Roofers, tinsmiths and body shops who buy from us curve sheet-metal flanges by hand, often on site and without power.
We need a hand shrinker: a two-handled tool that grips a flange between two dies and gathers the metal, so that the edge shortens and the strip curves.

1. **Sheet.** It must shrink mild steel up to 1.2 mm and soft aluminium up to 1.5 mm, in bites about 20 mm deep. One squeeze should shorten the 1.2 mm steel by at least 1 mm.
2. **Effort.** That steel bite should start to shrink at no more than 250 N on each handle.
3. **Access.** Flanges up to 30 mm deep must enter. The opening must be at least 5 mm over that whole depth, to pass hems.
4. **Size and mass.** No longer than 700 mm, to fit a site chest, and no heavier than 3.2 kg.
5. **Hands.** Fully closed, it must leave at least 25 mm between the grips, and it must never lock shut.
6. **Overload.** Users will squeeze on work that does not give. 250 N on each handle must then not bend or break anything.
7. **Adjustment.** The user must be able to change how far the dies close by at least 0.8 mm, for thinner sheet and for wear. The setting must hold in use.
8. **Die change.** Dies must come out with a common hand key and without taking the rest of the tool apart, as we may add other die sets later.
9. **Surroundings.** It is used outdoors, in rain and with gloves, and is carried in a van among other tools.
10. **Volume and price.** We expect 1,000 a year. This is a mid-priced trade tool: cost matters, but not more than strength.

The designer's answer:

## What the sheet asks for

A 20 mm bite of 1.2 mm mild steel yields along the flange at about 20 × 1.2 × 290 MPa = 7 kN. The dies must grip the sheet and also push it together, so part of the squeeze has to turn sideways. I do that with two half-round jaws in each die, backed by ramps.

With greased ramps (friction 0.11, or 6.3°), a 30° slope needs 7 / tan(30° − 6.3°) = 16 kN between the dies. The steel hardens as it gathers, so I allow 30 kN at the end of a full stroke.

## Getting 16 kN from two hands

| Choice | Taken | Alternative | Why it loses |
|---|---|---|---|
| Lever | Toggle between the handles, driving two jaw arms | Plain pliers | With a 30 mm throat in 700 mm, even a pivot of no size gives 250 × 620 / 20 = 7.8 kN |
| Arm pivots | Two pins, joined by link plates | One common bolt | The arms would have to lap there, each thinned or offset |
| Ramp | 30° | 20° | 7 / tan 13.7° = 29 kN just to start, about 370 N a grip |
| | | 45° | The full slide takes 1.5 mm of closing per die; the toggle gives 0.93, before flex |
| Adjustment | Screwed sleeve | Eccentric centre bolt | 0.8 mm at the dies needs 0.8 mm of throw; 15 kN on it tries to turn the bolt with 12 N·m at every squeeze |

The throat sets the front. The die axis is 37 mm ahead of the pivots and the tail bolts are 74.5 mm behind, so the arms multiply by 2.01. The toggle links are 26.5 mm long. On 1.2 mm sheet the centre bolt stands 10.6 mm off the line between the tail bolts, and the hands work about 410 mm behind it. The ratio is 2.01 × 410 / 10.6 = 78, so 16 kN takes 205 N a grip before friction. The ratio rises as the toggle straightens, just when the steel hardens.

A 5 mm pin in facing notches makes both arms turn equally. Without it, one die could close while the other stayed back.

## Stopping short of straight

A straight toggle would lock. A hardened stud on one handle meets the other with the links still 9° short at the middle setting. With the adjuster at its longest, the handle axes are then 59.7 mm apart at the grips' bellies; less 2 × 15.5 mm, that leaves 29 mm for fingers, and 28 mm at the tightest point a little further forward, before the tubes bend.

Opening ends when the arms meet behind the pin, 7° each from closed.

## Jaws that gather

Each jaw slides 1.5 mm toward its partner while it sinks 0.87 mm into the holder. It must drag the sheet with 0.44 of the pressing force. Smooth steel would slip, so the faces have sharp teeth, 1 mm apart and 0.5 mm deep. A spring parts the jaws again and a retaining screw stops them falling out.

The holder's short shank sits in the arm's nose, locked by one M4 set screw. Its heel is forked over the arm's web, which keeps its direction.

## An adjuster that carries thrust

One toggle link ends in an eye rod. Its shoe is wedged between a slideway on the head and the hexagon of an M14 × 1.5 sleeve. These faces take the toggle's thrust; the 8 mm stem only clamps. The sleeve travels 2 mm each way, and a dome nut locks it.

## Where 30 kN goes

- **Pivots:** 30 × (1 + 37 / 74.5) = 45 kN each.
- **Pivot pin, 13.96 mm:** 45 kN × 3.125 mm = 141 N·m, over 267 mm³, is 526 MPa. Pressure in the arm is 45,000 / (10 × 14) = 321 MPa, which is high. The pins are case-hardened, ground, greased and renewable.
- **Link plates:** 22.5 kN over 123 mm² beside each seat is 183 MPa on average. I estimate local peaks near 900 MPa there and at the arm's notch, so both pieces are hardened to a yield of about 1,400 MPa. Each full squeeze repeats these peaks: fatigue life isn't shown, and must be worked out and then proven by cycling.
- **Tail bolts, 10 mm:** 15 kN in double shear is 95 MPa.

## Pieces for 1,000 tools a year

Forging dies would serve only 2,000 arms a year, and the seats and forks would still need milling. I cut the flat pieces from plate.

| Piece | Material | Process | What it asks of the shape |
|---|---|---|---|
| Jaw arm | 42CrMo4, hardened | Laser-cut, milled both sides, bores ground, powder coated | Symmetric in thickness, so one piece serves as both arms |
| Link plate | 42CrMo4, hardened | Laser-cut, seats milled and ground, coated | Stock 10 mm plate |
| Two handle heads | 42CrMo4 at 30 HRC | Laser-cut, milled, slotted, spigot turned, coated | Slots open to the edge for a disc cutter |
| Pivot pin | 16MnCr5, case-hardened | Turned, ground | One diameter throughout |
| Die holder | O1 tool steel, hardened | Milled, ramps ground, blackened | Rounded inside corners |
| Jaws | O1 tool steel, hardened | Milled, ground | Teeth in straight rows |
| Eye rod | 42CrMo4, hardened | Laser-cut, turned, milled, zinc plated | Radius at the stem's root |
| Sleeve | 42CrMo4, hardened | Turned from hexagon bar, zinc plated | Relief behind the thread |
| Handle tube | Aluminium 6061-T6 | Sawn, one end bored, coated | Stock 22 × 3 mm tube |
| Grip | TPE | Injection moulded | Shallow grooves |
| Jaw spring | Spring steel | Coiled | Never pressed solid |

Steel tubes of the same section would add 0.73 kg and break the mass limit. A 1.5 mm steel wall would pass, but it is still heavier and it rusts.

Bought: shoulder bolts, M8 lock nuts, washers and dome nut, dowels, and M4 and M5 screws.

## Assembly

1. Put jaws and spring into each holder, fit the retainer, seat the holder in its arm and lock it.
2. Press the stud into the plain head. Bond on the tubes and push on the grips.
3. Screw the sleeve into the adjuster head, then fit limit screw, eye rod and dome nut.
4. Press the pins into one link plate. Add the arms, the pin between them, the second plate and the four screws, two in each plate.
5. Slide the heads over the tails, then fit bolts, washers and nuts.

## Check against the brief

| Need | Verdict |
|---|---|
| 1. Sheet, 1 mm a squeeze | To be tested. Soft 1.5 mm aluminium yields below 20 × 1.5 × 100 MPa = 3 kN, so it needs less force than steel; whether the teeth gather or tear it is open. In steel, the jaws could gather 3 mm if nothing gave; allowing for flex and the teeth's bite, I estimate 1.5 mm at the middle setting, but only 0.6 mm with the adjuster at its shortest: missed there. The setting for 1.2 mm steel must be marked, and found anew once needs 2, 6 and 7 are cured |
| 2. 250 N | To be tested at the middle setting: 205 N without friction, about 250 N with greased pivots, so no reserve. Missed with dry pivots or ramps, and with the adjuster at its longest, where friction comes on top of about 235 N. The tubes must be 70 mm longer (about 680 mm overall, 0.07 kg more): 250 × 410 / 480 = 214 N greased, and at the present longest 201 N before friction, plus (250 − 205) × 410 / 480, or 239 N. The mark for 1.2 mm steel will lie between, so greased and dry pivots must both be tested there |
| 3. 30 mm deep, 5 mm open | Met: 34 mm, and 6.0 mm open at 30 mm depth; still over 5 mm if a jaw drops by its play |
| 4. 700 mm, 3.2 kg | Met: about 610 mm; 2.8 kg estimated, to be weighed |
| 5. 25 mm, no locking | Gap missed under load: 28 mm at the worst setting, but 250 N bends each tube by 250 × 307³ / (3 × 69,000 × 8,280) = 4 mm, which leaves 20 mm; need 6's cure turns each link 5° further from straight and parts the grips by about 430 × sin 10° = 75 mm, far more than the longer tubes bend. Locking: met with greased bolts, the links stopping 6.8° short of straight; dry ones, at a friction of 0.3, could hold them up to asin(2 × 0.3 × 5 / 27) = 6.4°, too close to call until need 6's cure makes it 12° |
| 6. Overload | Missed. At the middle setting 250 × 2.01 × 430 / 4.16 = 52 kN before friction; at 45 kN the worst places come close to yield. With the adjuster at its longest the centre bolt stops 27 × sin 6.8° = 3.2 mm off the line: 68 kN, and they may yield. A longer stop stud must keep it 250 × 2.01 × 500 / 45,000 = 5.6 mm off, longer tubes included. The stud will stand out over 20 mm instead of 10, so its bending must be checked, and arms, plates and pins tested at 45 kN. With the sleeve's present travel, each die then closes 0.70 mm at the middle setting, not 0.93, which costs up to 2 × 0.23 / tan 30° = 0.8 mm of gather and misses need 1 there; at the longest it closes 1.08 mm, so the mark for 1.2 mm steel must lie nearer that end |
| 7. 0.8 mm adjustment | Range met as drawn: the link changes by 2.1 mm, which moves the dies by at least 2.1 / 2.01 = 1.05 mm. Missed after need 6's cure: 1 mm of gather in 1.2 mm steel takes about 0.93 − 0.5 × tan 30° / 2 = 0.79 mm a die, which leaves 2 × (1.08 − 0.79) = 0.6 mm for thinner sheet and wear. The sleeve must travel 1 mm further out; the longest setting then closes 1.23 mm a die and leaves 0.9 mm, to be checked from the mark. The dome nut holds the setting by friction; to be tested under repeated squeezes |
| 8. Die change | Met: one hexagon key; the shank needs 5 mm and the open dies give 5.7 mm |
| 9. Surroundings | To be tested. Most outer steel is coated, plated or blackened; bare pins and ramps rely on grease. The jaws are bare and their teeth must stay free of grease, so they can rust: they need a stainless tool steel or a thin hard plating. Grip in gloves and knocks in the van are still to be tried |
| 10. Price | Not costed: piece prices at 1,000 a year are needed, and a target from the buyer |

Known trade-offs: nothing but the stop and the user limits the force. A steel flange 25 mm deep may need 300 N. No spring reopens the handles.

Open points, not yet in the model below:

- Stop stud, sleeve travel and tube length, sized together: no release without them.
- Mark for 1.2 mm steel: found after them, but also before release.
- Ramps: dry, at a friction of 0.3, they halve the gathering force. The steel bite then takes about 380 N, or 325 N with the longer tubes, even before friction in the pivots, and misses need 2. They need a dry-running coating or a seal that keeps the grease in.
- Jaws: protection from rust, as under need 9.

design.py (build123d, millimetres) builds the pieces and their assembly, and ends with product, the parts list, where each made piece names the folder of its shop programs. Its other words: bodies: what moves as one, the first standing still; joins: how the copies of a body hold; joints: a tree, each at 0 in the pose drawn; after: joints that move first; holds_by: the pair that keeps a setting, or hand, or load; stops: copies that meet at the end of a range; loops: pins that close a linkage; couples: gears, screws, belts and cables; followers: pushed along until they touch; springs: their two ends; order: each copy with the way it comes from, and how far; show: about six seconds of the product at work; stands: false if it is held, hung or bolted down; along: threaded on before the wire is fixed; yearly: how many are made in a year; spec: the ratings, loads, sizes and flows of such a product.

FILE: design.py
"""Hand shrinker: compound-lever pliers whose two dies gather a sheet-metal flange."""

from math import asin, atan2, cos, degrees, hypot, radians, sin, sqrt, tan

from build123d import *


# Linkage: x runs from the pivots toward the grips, y from the centre line
PIVOT = (0, 17)
TAIL = (74.5, 25.5)
DIE_X = -37
BORE, PIVOT_BORE = 10, 14  # at the three bolts and at the two pivot pins
WEB = 10  # thickness of the tails and the eye
SLOT = 10.5  # room for a coated web between cheeks or link plates
ROCKER, ROCKER_X = 5, -3  # pin that keeps the arms in step, ahead of their most loaded section
SKIM = 0.2  # faced off each side of the rolled plate, so that no side play depends on its thickness

# Jaw arm; outlines are arcs (x, y, radius) joined by tangents, hollow where the radius is negative
NOSE_PLATE = 20
NOSE_T = NOSE_PLATE - 2 * SKIM
NOSE_X, STEP_X = -42, -24
SEAT_Y, SEAT_R = 30.5, 3
THROAT_X, THROAT_Y = -13, 24.5
GUSSET = [(STEP_X, THROAT_Y, 0), (THROAT_X, 6, 0)]  # the web bridges the throat, inside the die's forked heel
ROOT_R = 0.5  # at the inside corners of the hardened pieces
ROCK, STOP_X = 7, 11  # opened so many degrees, the arms meet flat behind the rocking pin and a die can be drawn
STOP_FACE = [(x, PIVOT[1] - PIVOT[1] / cos(radians(ROCK)) + x * tan(radians(ROCK)), 0) for x in (STOP_X - 7, STOP_X)]
ARM_CHIN = [(THROAT_X, 1, 0), (-7, 0.3, 0)]
ARM_BACK = [(17, -1.5, -6), (*TAIL, 9.5), (-10.5, 34, 24), (NOSE_X + 6, 39, 6)]
ARM_SEAT = [(NOSE_X, SEAT_Y, 0), (STEP_X - SEAT_R, SEAT_Y - SEAT_R, -SEAT_R)]
RIM_X, RIM_R = 22, 42.5  # the thick rim sweeps round this centre, then ramps down to the web
RAMP_L = 11.5
NOTCH = ROCKER + 0.2
SHANK_X, SHANK_D, SHANK_L, SHANK_PLAY, SHANK_LEAD = -33, 8, 5, 0.1, 0.6  # the die's shank
SOCKET_L = SHANK_L + 2
LOCK_D, LOCK_L, LOCK_Y = 4, 6, SEAT_Y + 3  # set screw M4

# Link plates and pivot pins
LINK_W, LINK_EDGE = 24, 0.6
LINK_T, LINK_SEAT, LINK_SINK = 10, 7, 0.3  # the pins bottom in blind seats
PIN_D = PIVOT_BORE - 0.04  # runs greased in the arm
LINK_HOLE = PIN_D - 0.02  # ground to a light press fit
PIN_L, PIN_CHAMFER = SLOT + 2 * LINK_SEAT, 0.6
SCREW_D, SCREW_L, SCREW_HEAD, SCREW_HOLE = 4, 10, 8.96, 4.5  # ISO 10642 M4: one holds each plate on each pin
PIN_CORE, PIN_THREAD = 3.3, 10

# Dies: z runs along the die's axis from the sheet, x toward the throat
HOLDER_D, MOUTH, HOLDER_CHAMFER = 23, 5, 1
HEEL_W, HEEL_SLOT, BLEND = 16, WEB + 1, 6
HEEL_L, HEEL_STEP, HEEL_TOP = THROAT_X - DIE_X - 0.5, STEP_X - DIE_X - 0.1, THROAT_Y - 0.5
STEP_CHAMFER = SEAT_R  # clears the radius of the arm's seat
FLAT_X = NOSE_X + LOCK_L - DIE_X
CAM_W, CAM_L, CAM = 19, 10.6, 30  # two flat, greased ramps, low in the mouth so that their thrust falls mid-face
SLOPE = tan(radians(CAM))
APEX = MOUTH + CAM_W / 2 * SLOPE
CHAMBER_L, CHAMBER_W, CHAMBER_R, CHAMBER_TOP = 11.2, 11.4, 3.5, 22.5
KEY_D, KEY_L, KEY_Z = 5, 10, 16.5  # retainer, ISO 7380 M5: unscrewed, it frees the jaws
SLIDE = 1.5  # each jaw's travel toward the split
JAW_D, JAW_H, JAW_TAIL, JAW_TAIL_W = 20.5, 4, 21, 13
JAW_APEX, BACK_L, CROWN_R = APEX - SLIDE * SLOPE, CAM_L - 0.6, 4.8  # the back lies flat on its ramp over the whole stroke
CROWN_Z, FOOT_R = JAW_APEX - CROWN_R * SLOPE, (JAW_APEX - JAW_H) / SLOPE
POST_L, POST_FLAT, POST_TOP = CHAMBER_L - 0.6, CHAMBER_W / 2 - 0.2, 21
TEETH, TOOTH_PITCH = 9, 1  # sharp as a file's, so that they bite before the jaws slide
TOOTH_DEPTH = TOOTH_PITCH / 2
BITE_X, TAIL_RELIEF = 9, 0.8  # the tail stands back, so that only the round part grips
KEYWAY_X, KEYWAY_Z, KEYWAY_W, KEYWAY_R = 2, KEY_Z - 0.7, KEY_D + 1.2, 2.2  # notch in the post's rear edge
POCKET_Z, POCKET_D, POCKET_L = 9, 5, 3  # spring's seat
SPRING_D, SPRING_WIRE, SPRING_COILS, SPRING_FREE = 4, 0.5, 7, 11
SPRING_L = 2 * (SLIDE + POCKET_L)

# Handle heads: x runs along the tube's axis, from the tail bolt
HEAD_W = 24
TAIL_SHOULDER, PAD_PLATE = 20, 25  # the bolts' shoulders are longer than the coated forks are thick
HEAD_T, PAD_T = TAIL_SHOULDER - 2 * SKIM, PAD_PLATE - 2 * SKIM
COLLAR_X, TUBE_X, CONE = 72, 85, 35
SPIGOT_D, SPIGOT_L, SPIGOT_R = 16.4, 42, 0.8
HOLLOW_D, HOLLOW_L = 11, 35  # lightens the spigot
FORK_R, DISC_D = 11, 100  # the slot's floor is an arc
COLLAR = [(TUBE_X, -HEAD_W / 2, 0), (TUBE_X, HEAD_W / 2, 0)]

PLAIN_TAIL, KNUCKLE, KNUCKLE_R = (0, 11), (5, -15), 12
PLAIN = COLLAR + [(45, HEAD_W / 2 + 40, -40), (*PLAIN_TAIL, FORK_R), (-12, -1, -5), (-2, -8, 7),
                  (*KNUCKLE, KNUCKLE_R), (29, -HEAD_W / 2 - 12, -12)]
PLAIN_PAD = [(-15, 1), (-15, -30), (30, -30), (25, 1)]
PLAIN_DISC = (-28, -9)
STUD_X, STUD_OUT = 69.5, 10
STUD_D, STUD_L, STUD_HOLE = 5, 20, 4.98  # a dowel ISO 8734, pressed to the floor of its hole

ADJUSTER_TAIL, EYE, SLANT = (0, -13), (1, 13.5), 34
BOSS = Pos(*EYE) * Rot(0, 0, -SLANT)  # x runs from the eye along the adjuster
BOSS_IN, BOSS_OUT, BOSS_W = 29.5, 63.5, 21
WAY, WAY_X, WAY_R = 12.5, 7.5, 2  # the slideway that backs the eye rod's shoe, left bare of paint
LIMIT_X, LIMIT_D, LIMIT_L, LIMIT_SPOT, LIMIT_SEAT = 56, 4, 6, 8, 11.8  # ISO 4762 M4 in the boss's back; its tip lies in the sleeve's groove
ADJUSTER_DISC = (-37, -21)


def on_boss(x, y):
    return tuple((BOSS * Pos(x, y)).position)[:2]


def beside_boss(x, y):
    """The point x along the adjuster that lies y off the tube's axis."""
    return EYE[0] + (x - (EYE[1] - y) * sin(radians(SLANT))) / cos(radians(SLANT)), y


ADJUSTER = COLLAR + [(*beside_boss(BOSS_IN + 16, HEAD_W / 2 - 16), 16), (*on_boss(BOSS_IN - WAY_R, WAY_R - WAY), -WAY_R),
                     (*on_boss(WAY_X, -WAY - WAY_R), WAY_R), (*ADJUSTER_TAIL, FORK_R), (15, -20, 10), (35, -37.5, -8),
                     (*on_boss(BOSS_OUT - 5, -8.5), 5), (*beside_boss(BOSS_OUT + 8, -HEAD_W / 2 - 8), -8)]

# Adjuster, measured from the eye
EYE_R, NECK_W, SHOULDER_X = 10, 6.5, 18.5
SOLE = WAY - 0.05
EYE_HEAD = [(SHOULDER_X, -SOLE, 0), (SHOULDER_X, NECK_W, 0), (14, NECK_W, 0), (0, 0, EYE_R), (6, -SOLE, 0)]
# The shoe, as wide as the fork, is wedged between the slideway and the hexagon's face: these take the toggle's thrust, and the stem only clamps
SHOE = [(8.5, -SOLE), (SHOULDER_X, -SOLE), (SHOULDER_X, -6), (11.5, -6), (8.5, -9.5)]
STEM_D, STEM_PITCH, STEM_END, STEM_THREAD, STEM_R = 8, 1.25, 83.5, 13, 0.8  # M8
SLEEVE_D, SLEEVE_PITCH, SLEEVE_L, SLEEVE_BORE, SLEEVE_SINK = 14, 1.5, 57, 8.4, 0.5  # M14 x 1.5
HEX_AF, HEX_L, UNDERCUT_D, UNDERCUT_L, UNDERCUT_R = 19, 9, 12, 4, 1
REACH = (-2, BOSS_IN - SHOULDER_X - HEX_L)  # the sleeve's travel: outward until its groove meets the limit screw, inward until its hexagon seats
GROOVE_D, GROOVE_L = 11.2, 8.5
GROOVE_END = LIMIT_X + LIMIT_D / 2 - REACH[0] - SHOULDER_X
END_CHAMFER = 1

# Tubes and grips
TUBE_D, TUBE_WALL, TUBE_L = 22, 3, 400
TUBE_BORE, TUBE_BORE_L = 16.5, SPIGOT_L + 2  # bonded on the spigot
GRIP_L, GRIP_END, GRIP_BORE = 106, 4, TUBE_D - 1  # stretched over the tube
GRIP_MOUTH, GRIP_BELLY, GRIP_WAIST, GRIP_FLARE = (0, 13), (51, 15.5), (87, 14.4), (104, 16.2)
RIBS, RIB_X, RIB_PITCH, RIB_W, RIB_FLOOR = 19, 48, 3.4, 2.4, 14
FLUTE_D, FLUTE_FLOOR, FLUTE_L = 6, 14.7, 70
RING_X, RING_R = 5, 0.4

# Standard parts; the bolts' heads lie at the back
BOLT_D, BOLT_PITCH, BOLT_THREAD, BOLT_NECK = 8, 1.25, 13, 2.8
BOLT_HEAD_D, BOLT_HEAD_H = 16, 7
NUT_AF, WASHER_D, WASHER_BORE, WASHER_T = 13, 16, 8.4, 1.6
MID = PAD_T / 2 + BOLT_HEAD_H  # height of the tool's middle plane

LINK_1 = hypot(KNUCKLE[0] - PLAIN_TAIL[0], KNUCKLE[1] - PLAIN_TAIL[1])
LINK_2 = hypot(EYE[0] - ADJUSTER_TAIL[0], EYE[1] - ADJUSTER_TAIL[1])
CENTRE_Y = (LINK_2**2 - LINK_1**2) / (4 * TAIL[1])
CENTRE = (TAIL[0] + sqrt(LINK_1**2 - (TAIL[1] - CENTRE_Y) ** 2), CENTRE_Y)
SHUT, OPEN = -7.25, 43.1  # the plain handle against its arm, degrees

UP = (Align.CENTER, Align.CENTER, Align.MIN)
DOWN = (Align.CENTER, Align.CENTER, Align.MAX)


def outline(arcs):
    """The face inside arcs (x, y, radius) and their tangents, anticlockwise."""
    runs = []
    for (x0, y0, r0), (x1, y1, r1) in zip(arcs, arcs[1:] + arcs[:1]):
        way = atan2(y1 - y0, x1 - x0) + asin((r0 - r1) / hypot(x1 - x0, y1 - y0))
        out = Vector(sin(way), -cos(way))
        runs.append((Vector(x0, y0) + out * r0, Vector(x1, y1) + out * r1))
    with BuildLine(mode=Mode.PRIVATE) as rim:
        for (a, b), (c, _) in zip(runs, runs[1:] + runs[:1]):
            Line(a, b)
            if (c - b).length > 1e-6:
                TangentArc(b, c, tangent=b - a)
    return Face(rim.wire())


def keyhole(d, length, width):
    """A round nose blended into a flat tail: the plan of the holder and of a pair of jaws."""
    with BuildSketch(mode=Mode.PRIVATE) as plan:
        Circle(d / 2)
        Rectangle(length, width, align=(Align.MIN, Align.CENTER))
        fillet(plan.vertices().filter_by_position(Axis.X, 1, d / 2), BLEND)
        fillet(plan.vertices().group_by(Axis.X)[-1], 2)
    return plan.face()


def circles(part, d):
    return part.edges().filter_by(GeomType.CIRCLE).filter_by(lambda edge: abs(2 * edge.radius - d) < 0.01)


def lathe(profile):
    """Corners (radius, z) revolved about z."""
    with BuildPart(mode=Mode.PRIVATE) as body:
        with BuildSketch(Plane.XZ):
            Polygon(*profile, align=None)
        revolve(axis=Axis.Z)
    return body.part


def hexagon(af, height):
    """A nut's body, its corners chamfered at 30 degrees."""
    with BuildPart(mode=Mode.PRIVATE) as nut:
        with BuildSketch():
            RegularPolygon(af / 2, 6, major_radius=False)
        extrude(amount=height)
        lead = 2 * tan(radians(30))
        r = af / 2 - 0.2
        add(lathe([(0, 0), (r, 0), (r + 2, lead), (r + 2, height - lead), (r, height), (0, height)]), mode=Mode.INTERSECT)
    return nut.part


def vee(length, r, foot, apex):
    """A ridge along x with flat flanks and round ends, r from its crest to its foot."""
    with BuildPart(mode=Mode.PRIVATE) as ridge:
        with BuildSketch(Plane.YZ):
            Polygon((-r, foot), (r, foot), (0, apex), align=None)
        extrude(amount=length / 2, both=True)
        with BuildSketch(Plane.YZ.offset(length / 2)):
            Polygon((0, foot), (0, apex), (-r, foot), align=None)
        revolve(axis=Axis((length / 2, 0, 0), (0, 0, 1)), revolution_arc=180)
        mirror(about=Plane.YZ)
    return ridge.part


def drilled(d, depth, angle=140):
    """A blind hole down -z, with the drill's point."""
    return lathe([(0, 0), (0, -depth - d / 2 / tan(radians(angle / 2))), (d / 2, -depth), (d / 2, 0)])


def make_jaw_arm():
    with BuildPart() as arm:
        with BuildSketch():
            add(outline(ARM_CHIN + STOP_FACE + ARM_BACK + ARM_SEAT + GUSSET))
            with Locations((ROCKER_X, 0)):
                Circle(NOTCH / 2, mode=Mode.SUBTRACT)
        extrude(amount=NOSE_T / 2)
        with BuildPart(mode=Mode.SUBTRACT) as recess:  # for the link plate, the fork and the die's heel
            with BuildSketch(Plane.XY.offset(WEB / 2)):
                with Locations((RIM_X + 50, 0)):
                    SlotCenterToCenter(100, 2 * RIM_R)
                Rectangle(-2 * NOSE_X, 2 * THROAT_Y)
            extrude(amount=NOSE_T)
            fillet(recess.edges().group_by(Axis.Z)[0], ROOT_R)
        with BuildSketch(Plane.XZ):  # ramp at the rim's end
            Polygon((RIM_X, NOSE_T / 2), (RIM_X + RAMP_L, WEB / 2), (TAIL[0], WEB / 2), (TAIL[0], NOSE_T / 2), align=None)
        extrude(amount=-2 * RIM_R, mode=Mode.SUBTRACT)
        mirror(about=Plane.XY)
        for place, d in ((PIVOT, PIVOT_BORE), (TAIL, BORE)):
            with Locations(place):
                Hole(d / 2)
        with Locations(Plane.XZ.offset(-SEAT_Y) * Pos(SHANK_X, 0)):
            add(drilled(SHANK_D, SOCKET_L), mode=Mode.SUBTRACT)
        chamfer(arm.edges(Select.LAST).sort_by(Axis.Y)[0], ROOT_R)
        with Locations(Plane.YZ.offset(NOSE_X) * Pos(LOCK_Y, 0)):
            Cylinder(LOCK_D / 2, SHANK_X - NOSE_X, align=UP, mode=Mode.SUBTRACT)
    return arm.part


def make_link_plate():
    with BuildPart() as plate:
        with BuildSketch():
            SlotCenterToCenter(2 * PIVOT[1], LINK_W, rotation=90)
        extrude(amount=LINK_T)
        chamfer(plate.faces().sort_by(Axis.Z)[0].edges(), LINK_EDGE)
        with Locations(Rot(180, 0, 0)), GridLocations(0, 2 * PIVOT[1], 1, 2):
            CounterSinkHole(SCREW_HOLE / 2, SCREW_HEAD / 2, counter_sink_angle=90)
        with Locations((0, 0, LINK_T)), GridLocations(0, 2 * PIVOT[1], 1, 2):
            Cylinder(LINK_HOLE / 2, LINK_SEAT, align=DOWN, mode=Mode.SUBTRACT)
        fillet(circles(plate, LINK_HOLE).group_by(Axis.Z)[0], ROOT_R)
        chamfer(circles(plate, LINK_HOLE).group_by(Axis.Z)[-1], LINK_SINK)
    return plate.part


def make_pivot_pin():
    with BuildPart() as pin:
        Cylinder(PIN_D / 2, PIN_L / 2, align=UP)
        chamfer(pin.edges().sort_by(Axis.Z)[-1], PIN_CHAMFER)
        with Locations((0, 0, PIN_L / 2)):
            Hole(PIN_CORE / 2)
            Hole(SCREW_D / 2, PIN_THREAD)
        mirror(about=Plane.XY)
    return pin.part


def shank_plan():
    """Round, with a flat for the lock screw."""
    with BuildSketch(mode=Mode.PRIVATE) as plan:
        with Locations((SHANK_X - DIE_X, 0)):
            Circle((SHANK_D - SHANK_PLAY) / 2)
        split(bisect_by=Plane.YZ.offset(FLAT_X))
    return plan.face()


def make_die_holder():
    with BuildPart() as holder:
        with BuildSketch(Plane.XY.offset(MOUTH)):
            add(keyhole(HOLDER_D, HEEL_L, HEEL_W))
        extrude(amount=SEAT_Y - MOUTH)
        with Locations((HEEL_STEP, 0, HEEL_TOP)):
            Box(HEEL_L, HOLDER_D, SEAT_Y, align=(Align.MIN, Align.CENTER, Align.MIN), mode=Mode.SUBTRACT)
        fillet(holder.edges().filter_by_position(Axis.Z, HEEL_TOP, HEEL_TOP).sort_by(Axis.X)[0], ROOT_R)
        ends = holder.faces().sort_by(Axis.Z)
        chamfer(ends[0].edges() + ends[-1].edges(), HOLDER_CHAMFER)
        with BuildSketch(Plane.XZ), Locations((HEEL_STEP, SEAT_Y)):
            RegularPolygon(STEP_CHAMFER, 4)
        extrude(amount=HEEL_W, both=True, mode=Mode.SUBTRACT)
        with BuildSketch(), Locations((HEEL_STEP, 0)):  # the heel is forked over the arm's web
            RectangleRounded(HEEL_L, HEEL_SLOT, ROOT_R, align=(Align.MIN, Align.CENTER))
        extrude(amount=SEAT_Y, mode=Mode.SUBTRACT)
        extrude(Pos(0, 0, SEAT_Y) * shank_plan(), amount=SHANK_L, dir=(0, 0, 1))
        fillet(holder.edges(Select.LAST).group_by(Axis.Z)[0], ROOT_R)
        chamfer(holder.faces().sort_by(Axis.Z)[-1].edges(), SHANK_LEAD)
        with BuildSketch():
            RectangleRounded(CHAMBER_L, CHAMBER_W, CHAMBER_R)
        extrude(amount=CHAMBER_TOP, mode=Mode.SUBTRACT)
        fillet(holder.edges(Select.LAST).group_by(Axis.Z)[-1], ROOT_R)
        add(vee(CAM_L, APEX / SLOPE, 0, APEX), mode=Mode.SUBTRACT)
        with Locations(Plane.YZ * Pos(0, KEY_Z)):
            Cylinder(KEY_D / 2, HEEL_L, align=UP, mode=Mode.SUBTRACT)
    return holder.part


def jaw_post():
    with BuildSketch(mode=Mode.PRIVATE) as plan:
        RectangleRounded(POST_L, 2 * POST_FLAT, CHAMBER_R)
        split(bisect_by=Plane.ZX.offset(SLIDE))
    return plan.face()


def make_left_jaw():
    with BuildPart() as jaw:
        with BuildSketch():
            add(keyhole(JAW_D, JAW_TAIL, JAW_TAIL_W))
        extrude(amount=CROWN_Z)
        with BuildPart(mode=Mode.INTERSECT):  # the back, with its flat ramp
            Box(3 * JAW_TAIL, 2 * JAW_D, JAW_H, align=UP)
            add(Pos(0, SLIDE) * vee(BACK_L, FOOT_R, JAW_H, JAW_APEX))
        split(bisect_by=Plane.ZX.offset(SLIDE))
        extrude(jaw_post(), amount=POST_TOP, dir=(0, 0, 1))
        crown = jaw.faces().filter_by(Plane.XY).filter_by_position(Axis.Z, CROWN_Z, CROWN_Z).edges()
        fillet([e for e in crown if SLIDE + 0.1 < e.center().Y < POST_FLAT + 0.1 and abs(e.center().X) < POST_L / 2 + 0.1], ROOT_R)
        with BuildSketch(Plane.YZ):  # serrations
            zigzag = [(SLIDE + k * TOOTH_PITCH / 2, k % 2 * TOOTH_DEPTH) for k in range(2 * TEETH + 1)]
            Polygon((SLIDE, -1), (zigzag[-1][0], -1), *zigzag[::-1], align=None)
        extrude(amount=JAW_TAIL, both=True, mode=Mode.SUBTRACT)
        with BuildSketch(Plane.XZ):
            with Locations((BITE_X, 0)):
                RectangleRounded(JAW_TAIL, 2 * TAIL_RELIEF, ROOT_R, align=(Align.MIN, Align.CENTER))
            with Locations((KEYWAY_X, KEYWAY_Z)):  # notch for the retainer's tip
                RectangleRounded(POST_L, KEYWAY_W, KEYWAY_R, align=(Align.MIN, Align.CENTER))
        extrude(amount=-JAW_D, mode=Mode.SUBTRACT)
        with Locations(Plane.XZ.offset(-SLIDE) * Pos(0, POCKET_Z)):
            Hole(POCKET_D / 2, POCKET_L)
        fillet(circles(jaw, POCKET_D).sort_by(Axis.Y)[-1], ROOT_R)
    return jaw.part


def make_right_jaw():
    return mirror(make_left_jaw(), about=Plane.XZ)


def make_jaw_spring():
    with BuildPart() as spring:
        Cylinder(SPRING_D / 2, SPRING_L, align=UP)
        Hole(SPRING_D / 2 - SPRING_WIRE)
    return spring.part

def handle_head(arcs, pad, disc, holes):
    """What both heads share: raised pads, the fork's slot, the collar's cone and the spigot."""
    with BuildPart(mode=Mode.PRIVATE) as head:
        with BuildSketch():
            add(outline(arcs))
        extrude(amount=HEAD_T / 2, both=True)
        with BuildSketch():
            add(pad)
            with Locations((COLLAR_X, 0)):
                Rectangle(TUBE_X, 2 * HEAD_W, align=(Align.MIN, Align.CENTER))
            add(outline(arcs), mode=Mode.INTERSECT)
        extrude(amount=PAD_T / 2, both=True)
        with Locations(disc):
            Cylinder(DISC_D / 2, SLOT, mode=Mode.SUBTRACT)
        with Locations(holes):
            Hole(BORE / 2)
        with Locations(Plane.YZ.offset(TUBE_X)):
            add(lathe([(TUBE_D / 2, 0), (TUBE_D / 2 + 10 * tan(radians(CONE)), -10), (TUBE_D, 0)]), mode=Mode.SUBTRACT)
            Cylinder(SPIGOT_D / 2, SPIGOT_L, align=UP)
        fillet(circles(head, SPIGOT_D).sort_by(Axis.X)[0], SPIGOT_R)
        chamfer(head.edges().sort_by(Axis.X)[-1], END_CHAMFER)
        with Locations(Plane.YZ.offset(TUBE_X + SPIGOT_L)):
            add(drilled(HOLLOW_D, HOLLOW_L), mode=Mode.SUBTRACT)
    return head.part


def make_plain_head():
    with BuildPart() as head:
        add(handle_head(PLAIN, Face(Wire.make_polygon(PLAIN_PAD)), PLAIN_DISC, [PLAIN_TAIL, KNUCKLE]))
        with Locations(Plane.XZ.offset(HEAD_W / 2) * Pos(STUD_X, 0)):
            add(drilled(STUD_HOLE, STUD_L - STUD_OUT, 118), mode=Mode.SUBTRACT)
    return head.part


def make_adjuster_head():
    with BuildPart() as head:
        add(handle_head(ADJUSTER, BOSS * Face.make_rect(2 * COLLAR_X, BOSS_W), ADJUSTER_DISC, [ADJUSTER_TAIL]))
        with Locations(BOSS * Plane.YZ.location):
            Cylinder(SLEEVE_D / 2, COLLAR_X, align=UP, mode=Mode.SUBTRACT)
        with Locations(BOSS * Pos(LIMIT_X, 0, -LIMIT_SEAT)):
            Cylinder(LIMIT_SPOT / 2, PAD_T, align=DOWN, mode=Mode.SUBTRACT)
            Cylinder(LIMIT_D / 2, LIMIT_SEAT, align=UP, mode=Mode.SUBTRACT)
    return head.part


def make_eye_rod():
    with BuildPart() as rod:
        with BuildSketch():
            Polygon(*SHOE, align=None)
        extrude(amount=HEAD_T / 2, both=True)
        with BuildSketch():
            add(outline(EYE_HEAD))
        extrude(amount=WEB / 2, both=True)
        with Locations(Plane.YZ):
            Cylinder(STEM_D / 2, STEM_END, align=UP)
        fillet(circles(rod, STEM_D).sort_by(Axis.X)[0], STEM_R)
        chamfer(rod.edges().sort_by(Axis.X)[-1], END_CHAMFER)
        Hole(BORE / 2)
    return rod.part


def make_sleeve():
    with BuildPart() as sleeve:
        add(hexagon(HEX_AF, HEX_L))
        Cylinder(SLEEVE_D / 2, SLEEVE_L, align=UP)
        chamfer(sleeve.edges().sort_by(Axis.Z)[-1], END_CHAMFER)
        with BuildSketch(Plane.XZ):
            with Locations((UNDERCUT_D / 2, HEX_L)):
                RectangleRounded(HEX_AF, UNDERCUT_L, UNDERCUT_R, align=Align.MIN)
            with Locations((GROOVE_D / 2, GROOVE_END - GROOVE_L)):
                Rectangle(HEX_AF, GROOVE_L, align=Align.MIN)
        revolve(axis=Axis.Z, mode=Mode.SUBTRACT)
        Hole(SLEEVE_BORE / 2)
        chamfer(circles(sleeve, SLEEVE_BORE).sort_by(Axis.Z)[0], SLEEVE_SINK)
    return sleeve.part


def make_handle_tube():
    with BuildPart() as tube:
        Cylinder(TUBE_D / 2, TUBE_L, align=UP)
        Hole(TUBE_D / 2 - TUBE_WALL)
        Hole(TUBE_BORE / 2, TUBE_BORE_L)
        chamfer(tube.faces().sort_by(Axis.Z)[0].inner_wires()[0].edges(), SPIGOT_R)
    return tube.part


def make_grip():
    with BuildPart() as grip:
        with BuildSketch() as half:
            with BuildLine():
                Polyline((GRIP_L, 0), (0, 0), GRIP_MOUTH)
                ThreePointArc(GRIP_MOUTH, GRIP_BELLY, GRIP_WAIST)
                Line(GRIP_WAIST, GRIP_FLARE)
                TangentArc((GRIP_L, 0), GRIP_FLARE, tangent=(0, 1))
            make_face()
            fillet(half.vertices().sort_by(Axis.Y)[-1], 4)
            with Locations((RING_X, GRIP_MOUTH[1] + 0.55)):
                Circle(RING_R, mode=Mode.SUBTRACT)
            Rectangle(GRIP_L - GRIP_END, GRIP_BORE / 2, align=Align.MIN, mode=Mode.SUBTRACT)
        revolve(axis=Axis.X)
        for turn in (0, 120, 240):  # three patches of cross grooves, with a flute between them
            with BuildSketch(Plane.XZ.rotated((turn, 0, 0))):
                with Locations((RIB_X, RIB_FLOOR + RIB_W)), GridLocations(RIB_PITCH, 0, RIBS, 1):
                    SlotOverall(2 * RIB_W, RIB_W, rotation=90)
            extrude(amount=TUBE_D / 2, both=True, mode=Mode.SUBTRACT)
            with Locations(Rot(turn + 60, 0, 0) * Pos(GRIP_BELLY[0], 0, FLUTE_FLOOR + FLUTE_D / 2)):
                Cylinder(FLUTE_D / 2, FLUTE_L, rotation=(0, 90, 0), mode=Mode.SUBTRACT)
    return grip.part


def make_bolt(length):
    """Shoulder screw ISO 7379, 10 f9 with an M8 thread."""
    with BuildPart() as bolt:
        Cylinder(BOLT_HEAD_D / 2, BOLT_HEAD_H, align=DOWN)
        chamfer(bolt.edges().sort_by(Axis.Z)[0], 0.6)
        with BuildSketch(Plane.XY.offset(-BOLT_HEAD_H)):
            RegularPolygon(2.5, 6, major_radius=False)
        extrude(amount=4.2, mode=Mode.SUBTRACT)
        Cylinder(BORE / 2 - 0.02, length, align=UP)
        Cylinder(3.1, length + BOLT_NECK, align=UP)
        with Locations((0, 0, length + BOLT_NECK)):
            Cylinder(BOLT_D / 2, BOLT_THREAD - BOLT_NECK, align=UP)
        chamfer(bolt.edges().sort_by(Axis.Z)[-1], 0.75)
    return bolt.part


def make_washer():
    with BuildPart() as washer:
        Cylinder(WASHER_D / 2, WASHER_T, align=UP)
        Hole(WASHER_BORE / 2)
    return washer.part


def make_lock_nut():
    with BuildPart() as nut:
        add(hexagon(NUT_AF, 6.8))
        Cylinder(6.1, 9.2, align=UP)
        fillet(nut.edges().sort_by(Axis.Z)[-1], 1)
        Hole(BOLT_D / 2)
    return nut.part


def make_dome_nut():
    with BuildPart() as nut:
        add(hexagon(NUT_AF, 6.4))
        Cylinder(6.15, 16, align=UP)
        fillet(nut.edges().sort_by(Axis.Z)[-1], 6)
        Hole(STEM_D / 2, 9.6)
    return nut.part


def socket_screw(d, length, head, key):
    """A screw that points down from z = 0; head: its corners (radius, z), from the top to the shank."""
    top, lead = head[0][1], 0.12 * d
    with BuildPart() as screw:
        add(lathe([(0, top), *head, (d / 2, lead - length), (d / 2 - lead, -length), (0, -length)]))
        with BuildSketch(Plane.XY.offset(top)):
            RegularPolygon(key / 2, 6, major_radius=False)
        extrude(amount=-0.45 * d, mode=Mode.SUBTRACT)
    return screw.part


def make_lock_screw():
    return socket_screw(LOCK_D, LOCK_L, [(LOCK_D / 2, 0)], 2)


def make_pivot_screw():
    return socket_screw(SCREW_D, SCREW_L, [(SCREW_HEAD / 2, 0), (SCREW_D / 2, (SCREW_D - SCREW_HEAD) / 2)], 2.5)


def make_retainer():
    return socket_screw(KEY_D, KEY_L, [(2, 2.75), (3.4, 2), (4.3, 1.1), (4.75, 0.4), (4.75, 0), (KEY_D / 2, 0)], 3)


def make_limit_screw():
    return socket_screw(LIMIT_D, LIMIT_L, [(3.15, 4), (3.5, 3.6), (3.5, 0), (LIMIT_D / 2, 0)], 3)


def make_rocking_pin():
    with BuildPart() as dowel:
        Cylinder(ROCKER / 2, WEB, align=UP)
        chamfer(dowel.edges().filter_by(GeomType.CIRCLE), ROCKER / 10)
    return dowel.part


def make_stop_stud():
    lead = 0.8
    with BuildPart() as stud:
        with Locations((0, 0, lead)):
            Cylinder(STUD_D / 2, STUD_L - lead, align=UP)
        fillet(stud.edges().sort_by(Axis.Z)[-1], 0.08 * STUD_D)
        Cone(STUD_D / 2 - lead * tan(radians(15)), STUD_D / 2, lead, align=UP)
    return stud.part


def hung(side, tail, centre):
    """The place of a head that has these two of its points on the tail bolt and the centre bolt."""
    turn = atan2(CENTRE[1] - side * TAIL[1], CENTRE[0] - TAIL[0]) - atan2(centre[1] - tail[1], centre[0] - tail[0])
    return Pos(TAIL[0], side * TAIL[1], MID) * Rot(0, 0, degrees(turn)) * Pos(-tail[0], -tail[1])


ALONG_X = Plane.YZ.location
ARMS = [Pos(0, 0, MID) * Rot(turn, 0, 0) for turn in (0, 180)]
DIES = [arm * Pos(DIE_X, 0) * Rot(-90, 0, 0) for arm in ARMS]
HANDLES = [hung(1, PLAIN_TAIL, KNUCKLE), hung(-1, ADJUSTER_TAIL, EYE)]
ROD = HANDLES[1] * BOSS
BOLTS = [*[(Pos(TAIL[0], y, MID - HEAD_T / 2), TAIL_SHOULDER) for y in (TAIL[1], -TAIL[1])], (Pos(*CENTRE, MID - PAD_T / 2), PAD_PLATE)]
PLATES = [arm * Pos(0, 0, -SLOT / 2 - LINK_T) for arm in ARMS]
GRIP_X = TUBE_X + TUBE_L + GRIP_END - GRIP_L

if __name__ == "__main__":
    arm, plate, pin, holder = make_jaw_arm(), make_link_plate(), make_pivot_pin(), make_die_holder()
    left, right, tube, grip = make_left_jaw(), make_right_jaw(), make_handle_tube(), make_grip()
    assembly = Compound(children=[
        *[place * plate for place in PLATES],  # Link plate
        *[place * Pos(*PIVOT) * pin for place in ARMS],  # Pivot pin
        *[place * Pos(0, y) * Rot(180, 0, 0) * make_pivot_screw() for place in PLATES for y in (PIVOT[1], -PIVOT[1])],  # Pivot screw
        *[place * arm for place in ARMS],  # Jaw arm
        Pos(ROCKER_X, 0, MID - WEB / 2) * make_rocking_pin(),  # Rocking pin-1
        *[place * holder for place in DIES],  # Die holder
        *[place * left for place in DIES],  # Left jaw
        *[place * right for place in DIES],  # Right jaw
        *[place * Pos(0, SPRING_L / 2, POCKET_Z) * Rot(90, 0, 0) * make_jaw_spring() for place in DIES],  # Jaw spring
        *[place * Pos(HEEL_STEP, 0, KEY_Z) * Rot(0, 90, 0) * make_retainer() for place in DIES],  # Retainer
        *[place * Pos(NOSE_X, LOCK_Y) * Rot(0, -90, 0) * make_lock_screw() for place in ARMS],  # Lock screw
        HANDLES[0] * make_plain_head(),  # Plain head-1
        HANDLES[0] * Pos(STUD_X, STUD_L - STUD_OUT - HEAD_W / 2) * Rot(90, 0, 0) * make_stop_stud(),  # Stop stud-1
        HANDLES[1] * make_adjuster_head(),  # Adjuster head-1
        ROD * make_eye_rod(),  # Eye rod-1
        ROD * Pos(SHOULDER_X, 0) * ALONG_X * Rot(0, 0, 25) * make_sleeve(),  # Sleeve-1
        ROD * Pos(SHOULDER_X + SLEEVE_L, 0) * ALONG_X * Rot(0, 0, 25) * make_dome_nut(),  # Dome nut-1
        ROD * Pos(LIMIT_X, 0, -LIMIT_SEAT) * Rot(180, 0, 0) * make_limit_screw(),  # Limit screw-1
        *[place * Pos(TUBE_X, 0) * ALONG_X * tube for place in HANDLES],  # Handle tube
        *[place * Pos(GRIP_X, 0) * Rot(turn, 0, 0) * grip for place, turn in zip(HANDLES, (-5, 20))],  # Grip
        *[place * make_bolt(t) for place, t in BOLTS[:2]],  # Tail bolt
        *[place * make_bolt(t) for place, t in BOLTS[2:]],  # Centre bolt
        *[place * Pos(0, 0, t) * make_washer() for place, t in BOLTS],  # Washer
        *[place * Pos(0, 0, t + WASHER_T) * make_lock_nut() for place, t in BOLTS],  # Lock nut
    ])


def at(place, *point):
    return list((place * Pos(*point)).position)


def along(place, *way):
    return list(Vector(at(place, *way)) - place.position)


def thread(male, d, pitch, start, end):
    return [{"male": male, "d": d, "pitch": pitch, "from": list(start), "to": list(end)}]


def shoulder_screw(length):
    return {"bought": f"shoulder bolt 10 f9 x {length}, M8, class 10.9, zinc-plated", "material": "alloy steel 10.9", "finish": "zinc steel",
            "threads": thread(True, BOLT_D, BOLT_PITCH, (0, 0, length + BOLT_NECK), (0, 0, length + BOLT_THREAD))}


def put(copy, way, travel):
    return {"put": [copy], "from": way, "travel": travel}


def arm_steps(k):
    n, die = k + 1, DIES[k]
    return [
        {"group": f"jaws {n}", "steps": [
            {"put": [f"Left jaw-{n}"]}, put(f"Jaw spring-{n}", along(die, 0, -1), 10), put(f"Right jaw-{n}", along(die, 0, -1), 10)]},
        {"group": f"die {n}", "steps": [
            {"put": [f"Die holder-{n}"]}, put(f"@jaws {n}", along(die, 0, 0, -1), POST_TOP), put(f"Retainer-{n}", [1, 0, 0], 30)]},
        {"group": SIDES[k], "steps": [
            {"put": [f"Jaw arm-{n}"]}, put(f"@die {n}", along(die, 0, 0, -1), 45), put(f"Lock screw-{n}", [-1, 0, 0], 10)]},
    ]


def handle_steps(k):
    way = along(HANDLES[k], 1, 0)
    return [put(f"Handle tube-{k + 1}", way, SPIGOT_L + 5), put(f"Grip-{k + 1}", way, GRIP_L)]


BLUE, TOOL_STEEL, Z = "#2f7fdc paint", "tool steel O1", [0, 0, 1]
STEEL = "alloy steel 42CrMo4"  # sold at 30 HRC, as the heads stay; the other pieces are hardened
PIN_STEEL = "case-hardening steel 16MnCr5"
DIE_FORCE = 30000  # newtons at the end of a full stroke in a flange of 1.2 mm mild steel, which starts to shrink at 16000
RAMP = SLIDE / cos(radians(CAM))
JAWS = [(f"{hand} jaw-{k + 1}", k, side) for k in (0, 1) for hand, side in (("Left", 1), ("Right", -1))]
FACING = dict(zip([j[0] for j in JAWS], [j[0] for j in JAWS[::-1]]))
SIDES = ["upper arm", "lower arm"]

product = {
    "name": "Hand shrinker for sheet-metal flanges",
    "yearly": 1000,
    "stands": False,
    "pieces": {
        "Jaw arm": {"folder": "jaw_arm", "material": STEEL, "finish": BLUE},
        "Link plate": {"folder": "link_plate", "material": STEEL, "finish": BLUE},
        "Pivot pin": {"folder": "pivot_pin", "material": PIN_STEEL, "finish": "ground steel"},
        "Die holder": {"folder": "die_holder", "material": TOOL_STEEL, "finish": "blackened steel"},
        "Left jaw": {"folder": "left_jaw", "material": TOOL_STEEL, "finish": "polished steel"},
        "Right jaw": {"folder": "right_jaw", "material": TOOL_STEEL, "finish": "polished steel"},
        "Jaw spring": {"folder": "jaw_spring", "material": "spring steel", "finish": "oiled spring steel"},
        "Plain head": {"folder": "plain_head", "material": STEEL, "finish": BLUE},
        "Adjuster head": {"folder": "adjuster_head", "material": STEEL, "finish": BLUE,
                          "threads": thread(False, SLEEVE_D, SLEEVE_PITCH, at(BOSS, BOSS_IN, 0), at(BOSS, BOSS_OUT, 0))},
        "Eye rod": {"folder": "eye_rod", "material": STEEL, "finish": "zinc steel"},
        "Sleeve": {"folder": "sleeve", "material": STEEL, "finish": "zinc steel",
                   "threads": thread(True, SLEEVE_D, SLEEVE_PITCH, (0, 0, HEX_L + UNDERCUT_L), (0, 0, SLEEVE_L))},
        "Handle tube": {"folder": "handle_tube", "material": "aluminium 6061-T6", "finish": BLUE},
        "Grip": {"folder": "grip", "material": "TPE", "finish": "#4b5158 plastic"},
        "Rocking pin": {"bought": f"ISO2338 {ROCKER}x{WEB}"},
        "Stop stud": {"bought": f"hardened dowel pin {STUD_D} m6 x {STUD_L}, steel, ISO 8734", "material": "hardened steel, 60 HRC", "finish": "blackened steel"},
        "Pivot screw": {"bought": f"ISO10642 M{SCREW_D}x{SCREW_L}", "finish": "zinc steel"},
        "Retainer": {"bought": f"ISO7380 M{KEY_D}x{KEY_L}"},
        "Limit screw": {"bought": f"ISO4762 M{LIMIT_D}x{LIMIT_L}"},
        "Lock screw": {"bought": f"ISO4026 M{LOCK_D}x{LOCK_L}"},
        "Tail bolt": shoulder_screw(TAIL_SHOULDER),
        "Centre bolt": shoulder_screw(PAD_PLATE),
        "Washer": {"bought": "ISO7089 M8"},
        "Lock nut": {"bought": "ISO7040 M8"},
        "Dome nut": {"bought": "DIN1587 M8"},
    },
    # The rocking pin and the shoulder screws can turn in their seats; each is listed with one neighbour
    "bodies": {
        "link": ["Link plate-1", "Link plate-2", "Pivot pin-1", "Pivot pin-2", *[f"Pivot screw-{k}" for k in (1, 2, 3, 4)]],
        "upper arm": ["Jaw arm-1", "Die holder-1", "Retainer-1", "Lock screw-1", "Rocking pin-1"],
        "lower arm": ["Jaw arm-2", "Die holder-2", "Retainer-2", "Lock screw-2"],
        "plain handle": ["Plain head-1", "Stop stud-1", "Handle tube-1", "Grip-1", "Tail bolt-1", "Washer-1", "Lock nut-1",
                         "Centre bolt-1", "Washer-3", "Lock nut-3"],
        "adjuster handle": ["Adjuster head-1", "Handle tube-2", "Limit screw-1", "Grip-2", "Tail bolt-2", "Washer-2", "Lock nut-2"],
        "eye": ["Eye rod-1", "Dome nut-1"],
        "sleeve": ["Sleeve-1"],
        **{jaw.lower(): [jaw] for jaw, _, _ in JAWS},
    },
    "joins": [
        *[[f"Pivot pin-{i}", f"Link plate-{k}", "press"] for i in (1, 2) for k in (1, 2)],
        *[[f"Grip-{k}", f"Handle tube-{k}", "press"] for k in (1, 2)],
        ["Handle tube-1", "Plain head-1", "glue"], ["Handle tube-2", "Adjuster head-1", "glue"],
        ["Stop stud-1", "Plain head-1", "press"],
    ],
    "joints": [
        *[{"name": f"{SIDES[k]} rock", "type": "hinge", "on": "link", "moves": SIDES[k], "at": at(ARMS[k], *PIVOT), "axis": Z} for k in (0, 1)],
        {"name": "handles", "type": "hinge", "on": "upper arm", "moves": "plain handle", "at": at(ARMS[0], *TAIL), "axis": Z,
         "range": [SHUT, OPEN], "holds_by": "hand"},
        {"name": "lower tail", "type": "hinge", "on": "lower arm", "moves": "adjuster handle", "at": at(ARMS[1], *TAIL), "axis": Z},
        {"name": "reach", "type": "slide", "on": "adjuster handle", "moves": "eye", "at": at(ROD, BOSS_IN, 0), "axis": along(ROD, 1, 0)},
        {"name": "adjust", "type": "hinge", "on": "eye", "moves": "sleeve", "at": at(ROD, BOSS_IN, 0), "axis": along(ROD, 1, 0),
         "range": [360 * mm / SLEEVE_PITCH for mm in REACH], "after": {"handles": 20}, "holds_by": ["Dome nut-1", "Sleeve-1"]},
        *[{"name": f"{jaw.lower()} slide", "type": "slide", "on": SIDES[k], "moves": jaw.lower(), "range": [0, RAMP],
           "at": at(DIES[k], 0, side * (SLIDE + CROWN_R), CROWN_Z), "axis": along(DIES[k], 0, -side * cos(radians(CAM)), sin(radians(CAM)))}
          for jaw, k, side in JAWS],
    ],
    "loops": [
        {"between": ["plain handle", "eye"], "at": [*CENTRE, MID], "axis": Z},
        # The rocking pin in its two notches, as a pin in a slot
        {"between": ["lower arm", "upper arm"], "type": "slot", "at": [ROCKER_X, 0, MID], "axis": Z, "along": [0, 1, 0]},
    ],
    "couples": [{"follows": "reach", "drive": "adjust", "ratio": SLEEVE_PITCH / 360, "between": ["Adjuster head-1", "Sleeve-1"]}],
    # In work the sheet lies between the jaws, and facing jaws slide together without rubbing on each other
    "followers": [{"joint": f"{jaw.lower()} slide", "between": [jaw, FACING[jaw]], "toward": -1} for jaw, _, _ in JAWS],
    "stops": [
        {"joint": "handles", "at": SHUT, "between": ["Stop stud-1", "Adjuster head-1"]},
        {"joint": "handles", "at": OPEN, "between": ["Jaw arm-1", "Jaw arm-2"]},
        {"joint": "reach", "at": REACH[0], "between": ["Sleeve-1", "Limit screw-1"]},
        {"joint": "reach", "at": REACH[1], "between": ["Sleeve-1", "Adjuster head-1"]},
    ],
    "springs": [{"copy": f"Jaw spring-{k + 1}", "from": [f"left jaw-{k + 1}", at(DIES[k], 0, SPRING_L / 2, POCKET_Z)],
                 "to": [f"right jaw-{k + 1}", at(DIES[k], 0, -SPRING_L / 2, POCKET_Z)]} for k in (0, 1)],
    "order": [
        *[step for k in (0, 1) for step in arm_steps(k)],
        {"group": "plain handle", "steps": [
            {"put": ["Plain head-1"]}, put("Stop stud-1", along(HANDLES[0], 0, -1), STUD_L), *handle_steps(0)]},
        {"group": "adjuster handle", "steps": [
            {"put": ["Adjuster head-1"]}, *handle_steps(1), put("Sleeve-1", along(ROD, -1, 0), SLEEVE_L + BOSS_IN),
            put("Limit screw-1", [0, 0, -1], 10), put("Eye rod-1", along(ROD, -1, 0), STEM_END), put("Dome nut-1", along(ROD, 1, 0), 15)]},
        {"put": ["Link plate-1"]},
        {"put": ["Pivot pin-1", "Pivot pin-2"], "from": Z, "travel": 10},
        *[put(f"@{side}", Z, 30) for side in SIDES],
        put("Rocking pin-1", Z, 20),
        put("Link plate-2", Z, 15),
        {"put": ["Pivot screw-1", "Pivot screw-2"], "from": [0, 0, -1], "travel": 15},
        {"put": ["Pivot screw-3", "Pivot screw-4"], "from": Z, "travel": 15},
        put("@adjuster handle", [1, 0, 0], 40),
        put("@plain handle", [1, 1, 0], 50),
        {"put": ["Tail bolt-1", "Tail bolt-2", "Centre bolt-1"], "from": [0, 0, -1], "travel": 45},
        *[{"put": [f"{piece}-{k}" for k in (1, 2, 3)], "from": Z, "travel": 20} for piece in ("Washer", "Lock nut")],
    ],
    "spec": {
        "size": [610, None, None],
        "grams": 2800,
        "work": [{"drive": "handles", "by": "arm", "out": "left jaw-1 slide", "travel": 0.6, "newtons": DIE_FORCE}],
        "loads": [{"joint": "handles", "newtons": 250},
                  *[{"on": jaw, "newtons": DIE_FORCE / 2, "way": along(DIES[k], 0, 0, 1), "at": at(DIES[k], 0, side * POST_FLAT, 0)}
                    for jaw, k, side in JAWS[:2]]],  # the two dies are alike
    },

    "show": [{"move": {"handles": OPEN}, "seconds": 1.3}, {"move": {"handles": 0}, "seconds": 1.1}, {"move": {"handles": SHUT}, "seconds": 0.8},
             {"move": {"handles": 25}, "seconds": 1}, {"move": {"handles": SHUT}, "seconds": 1.2}, {"move": {"handles": 0}, "seconds": 0.6}],
}
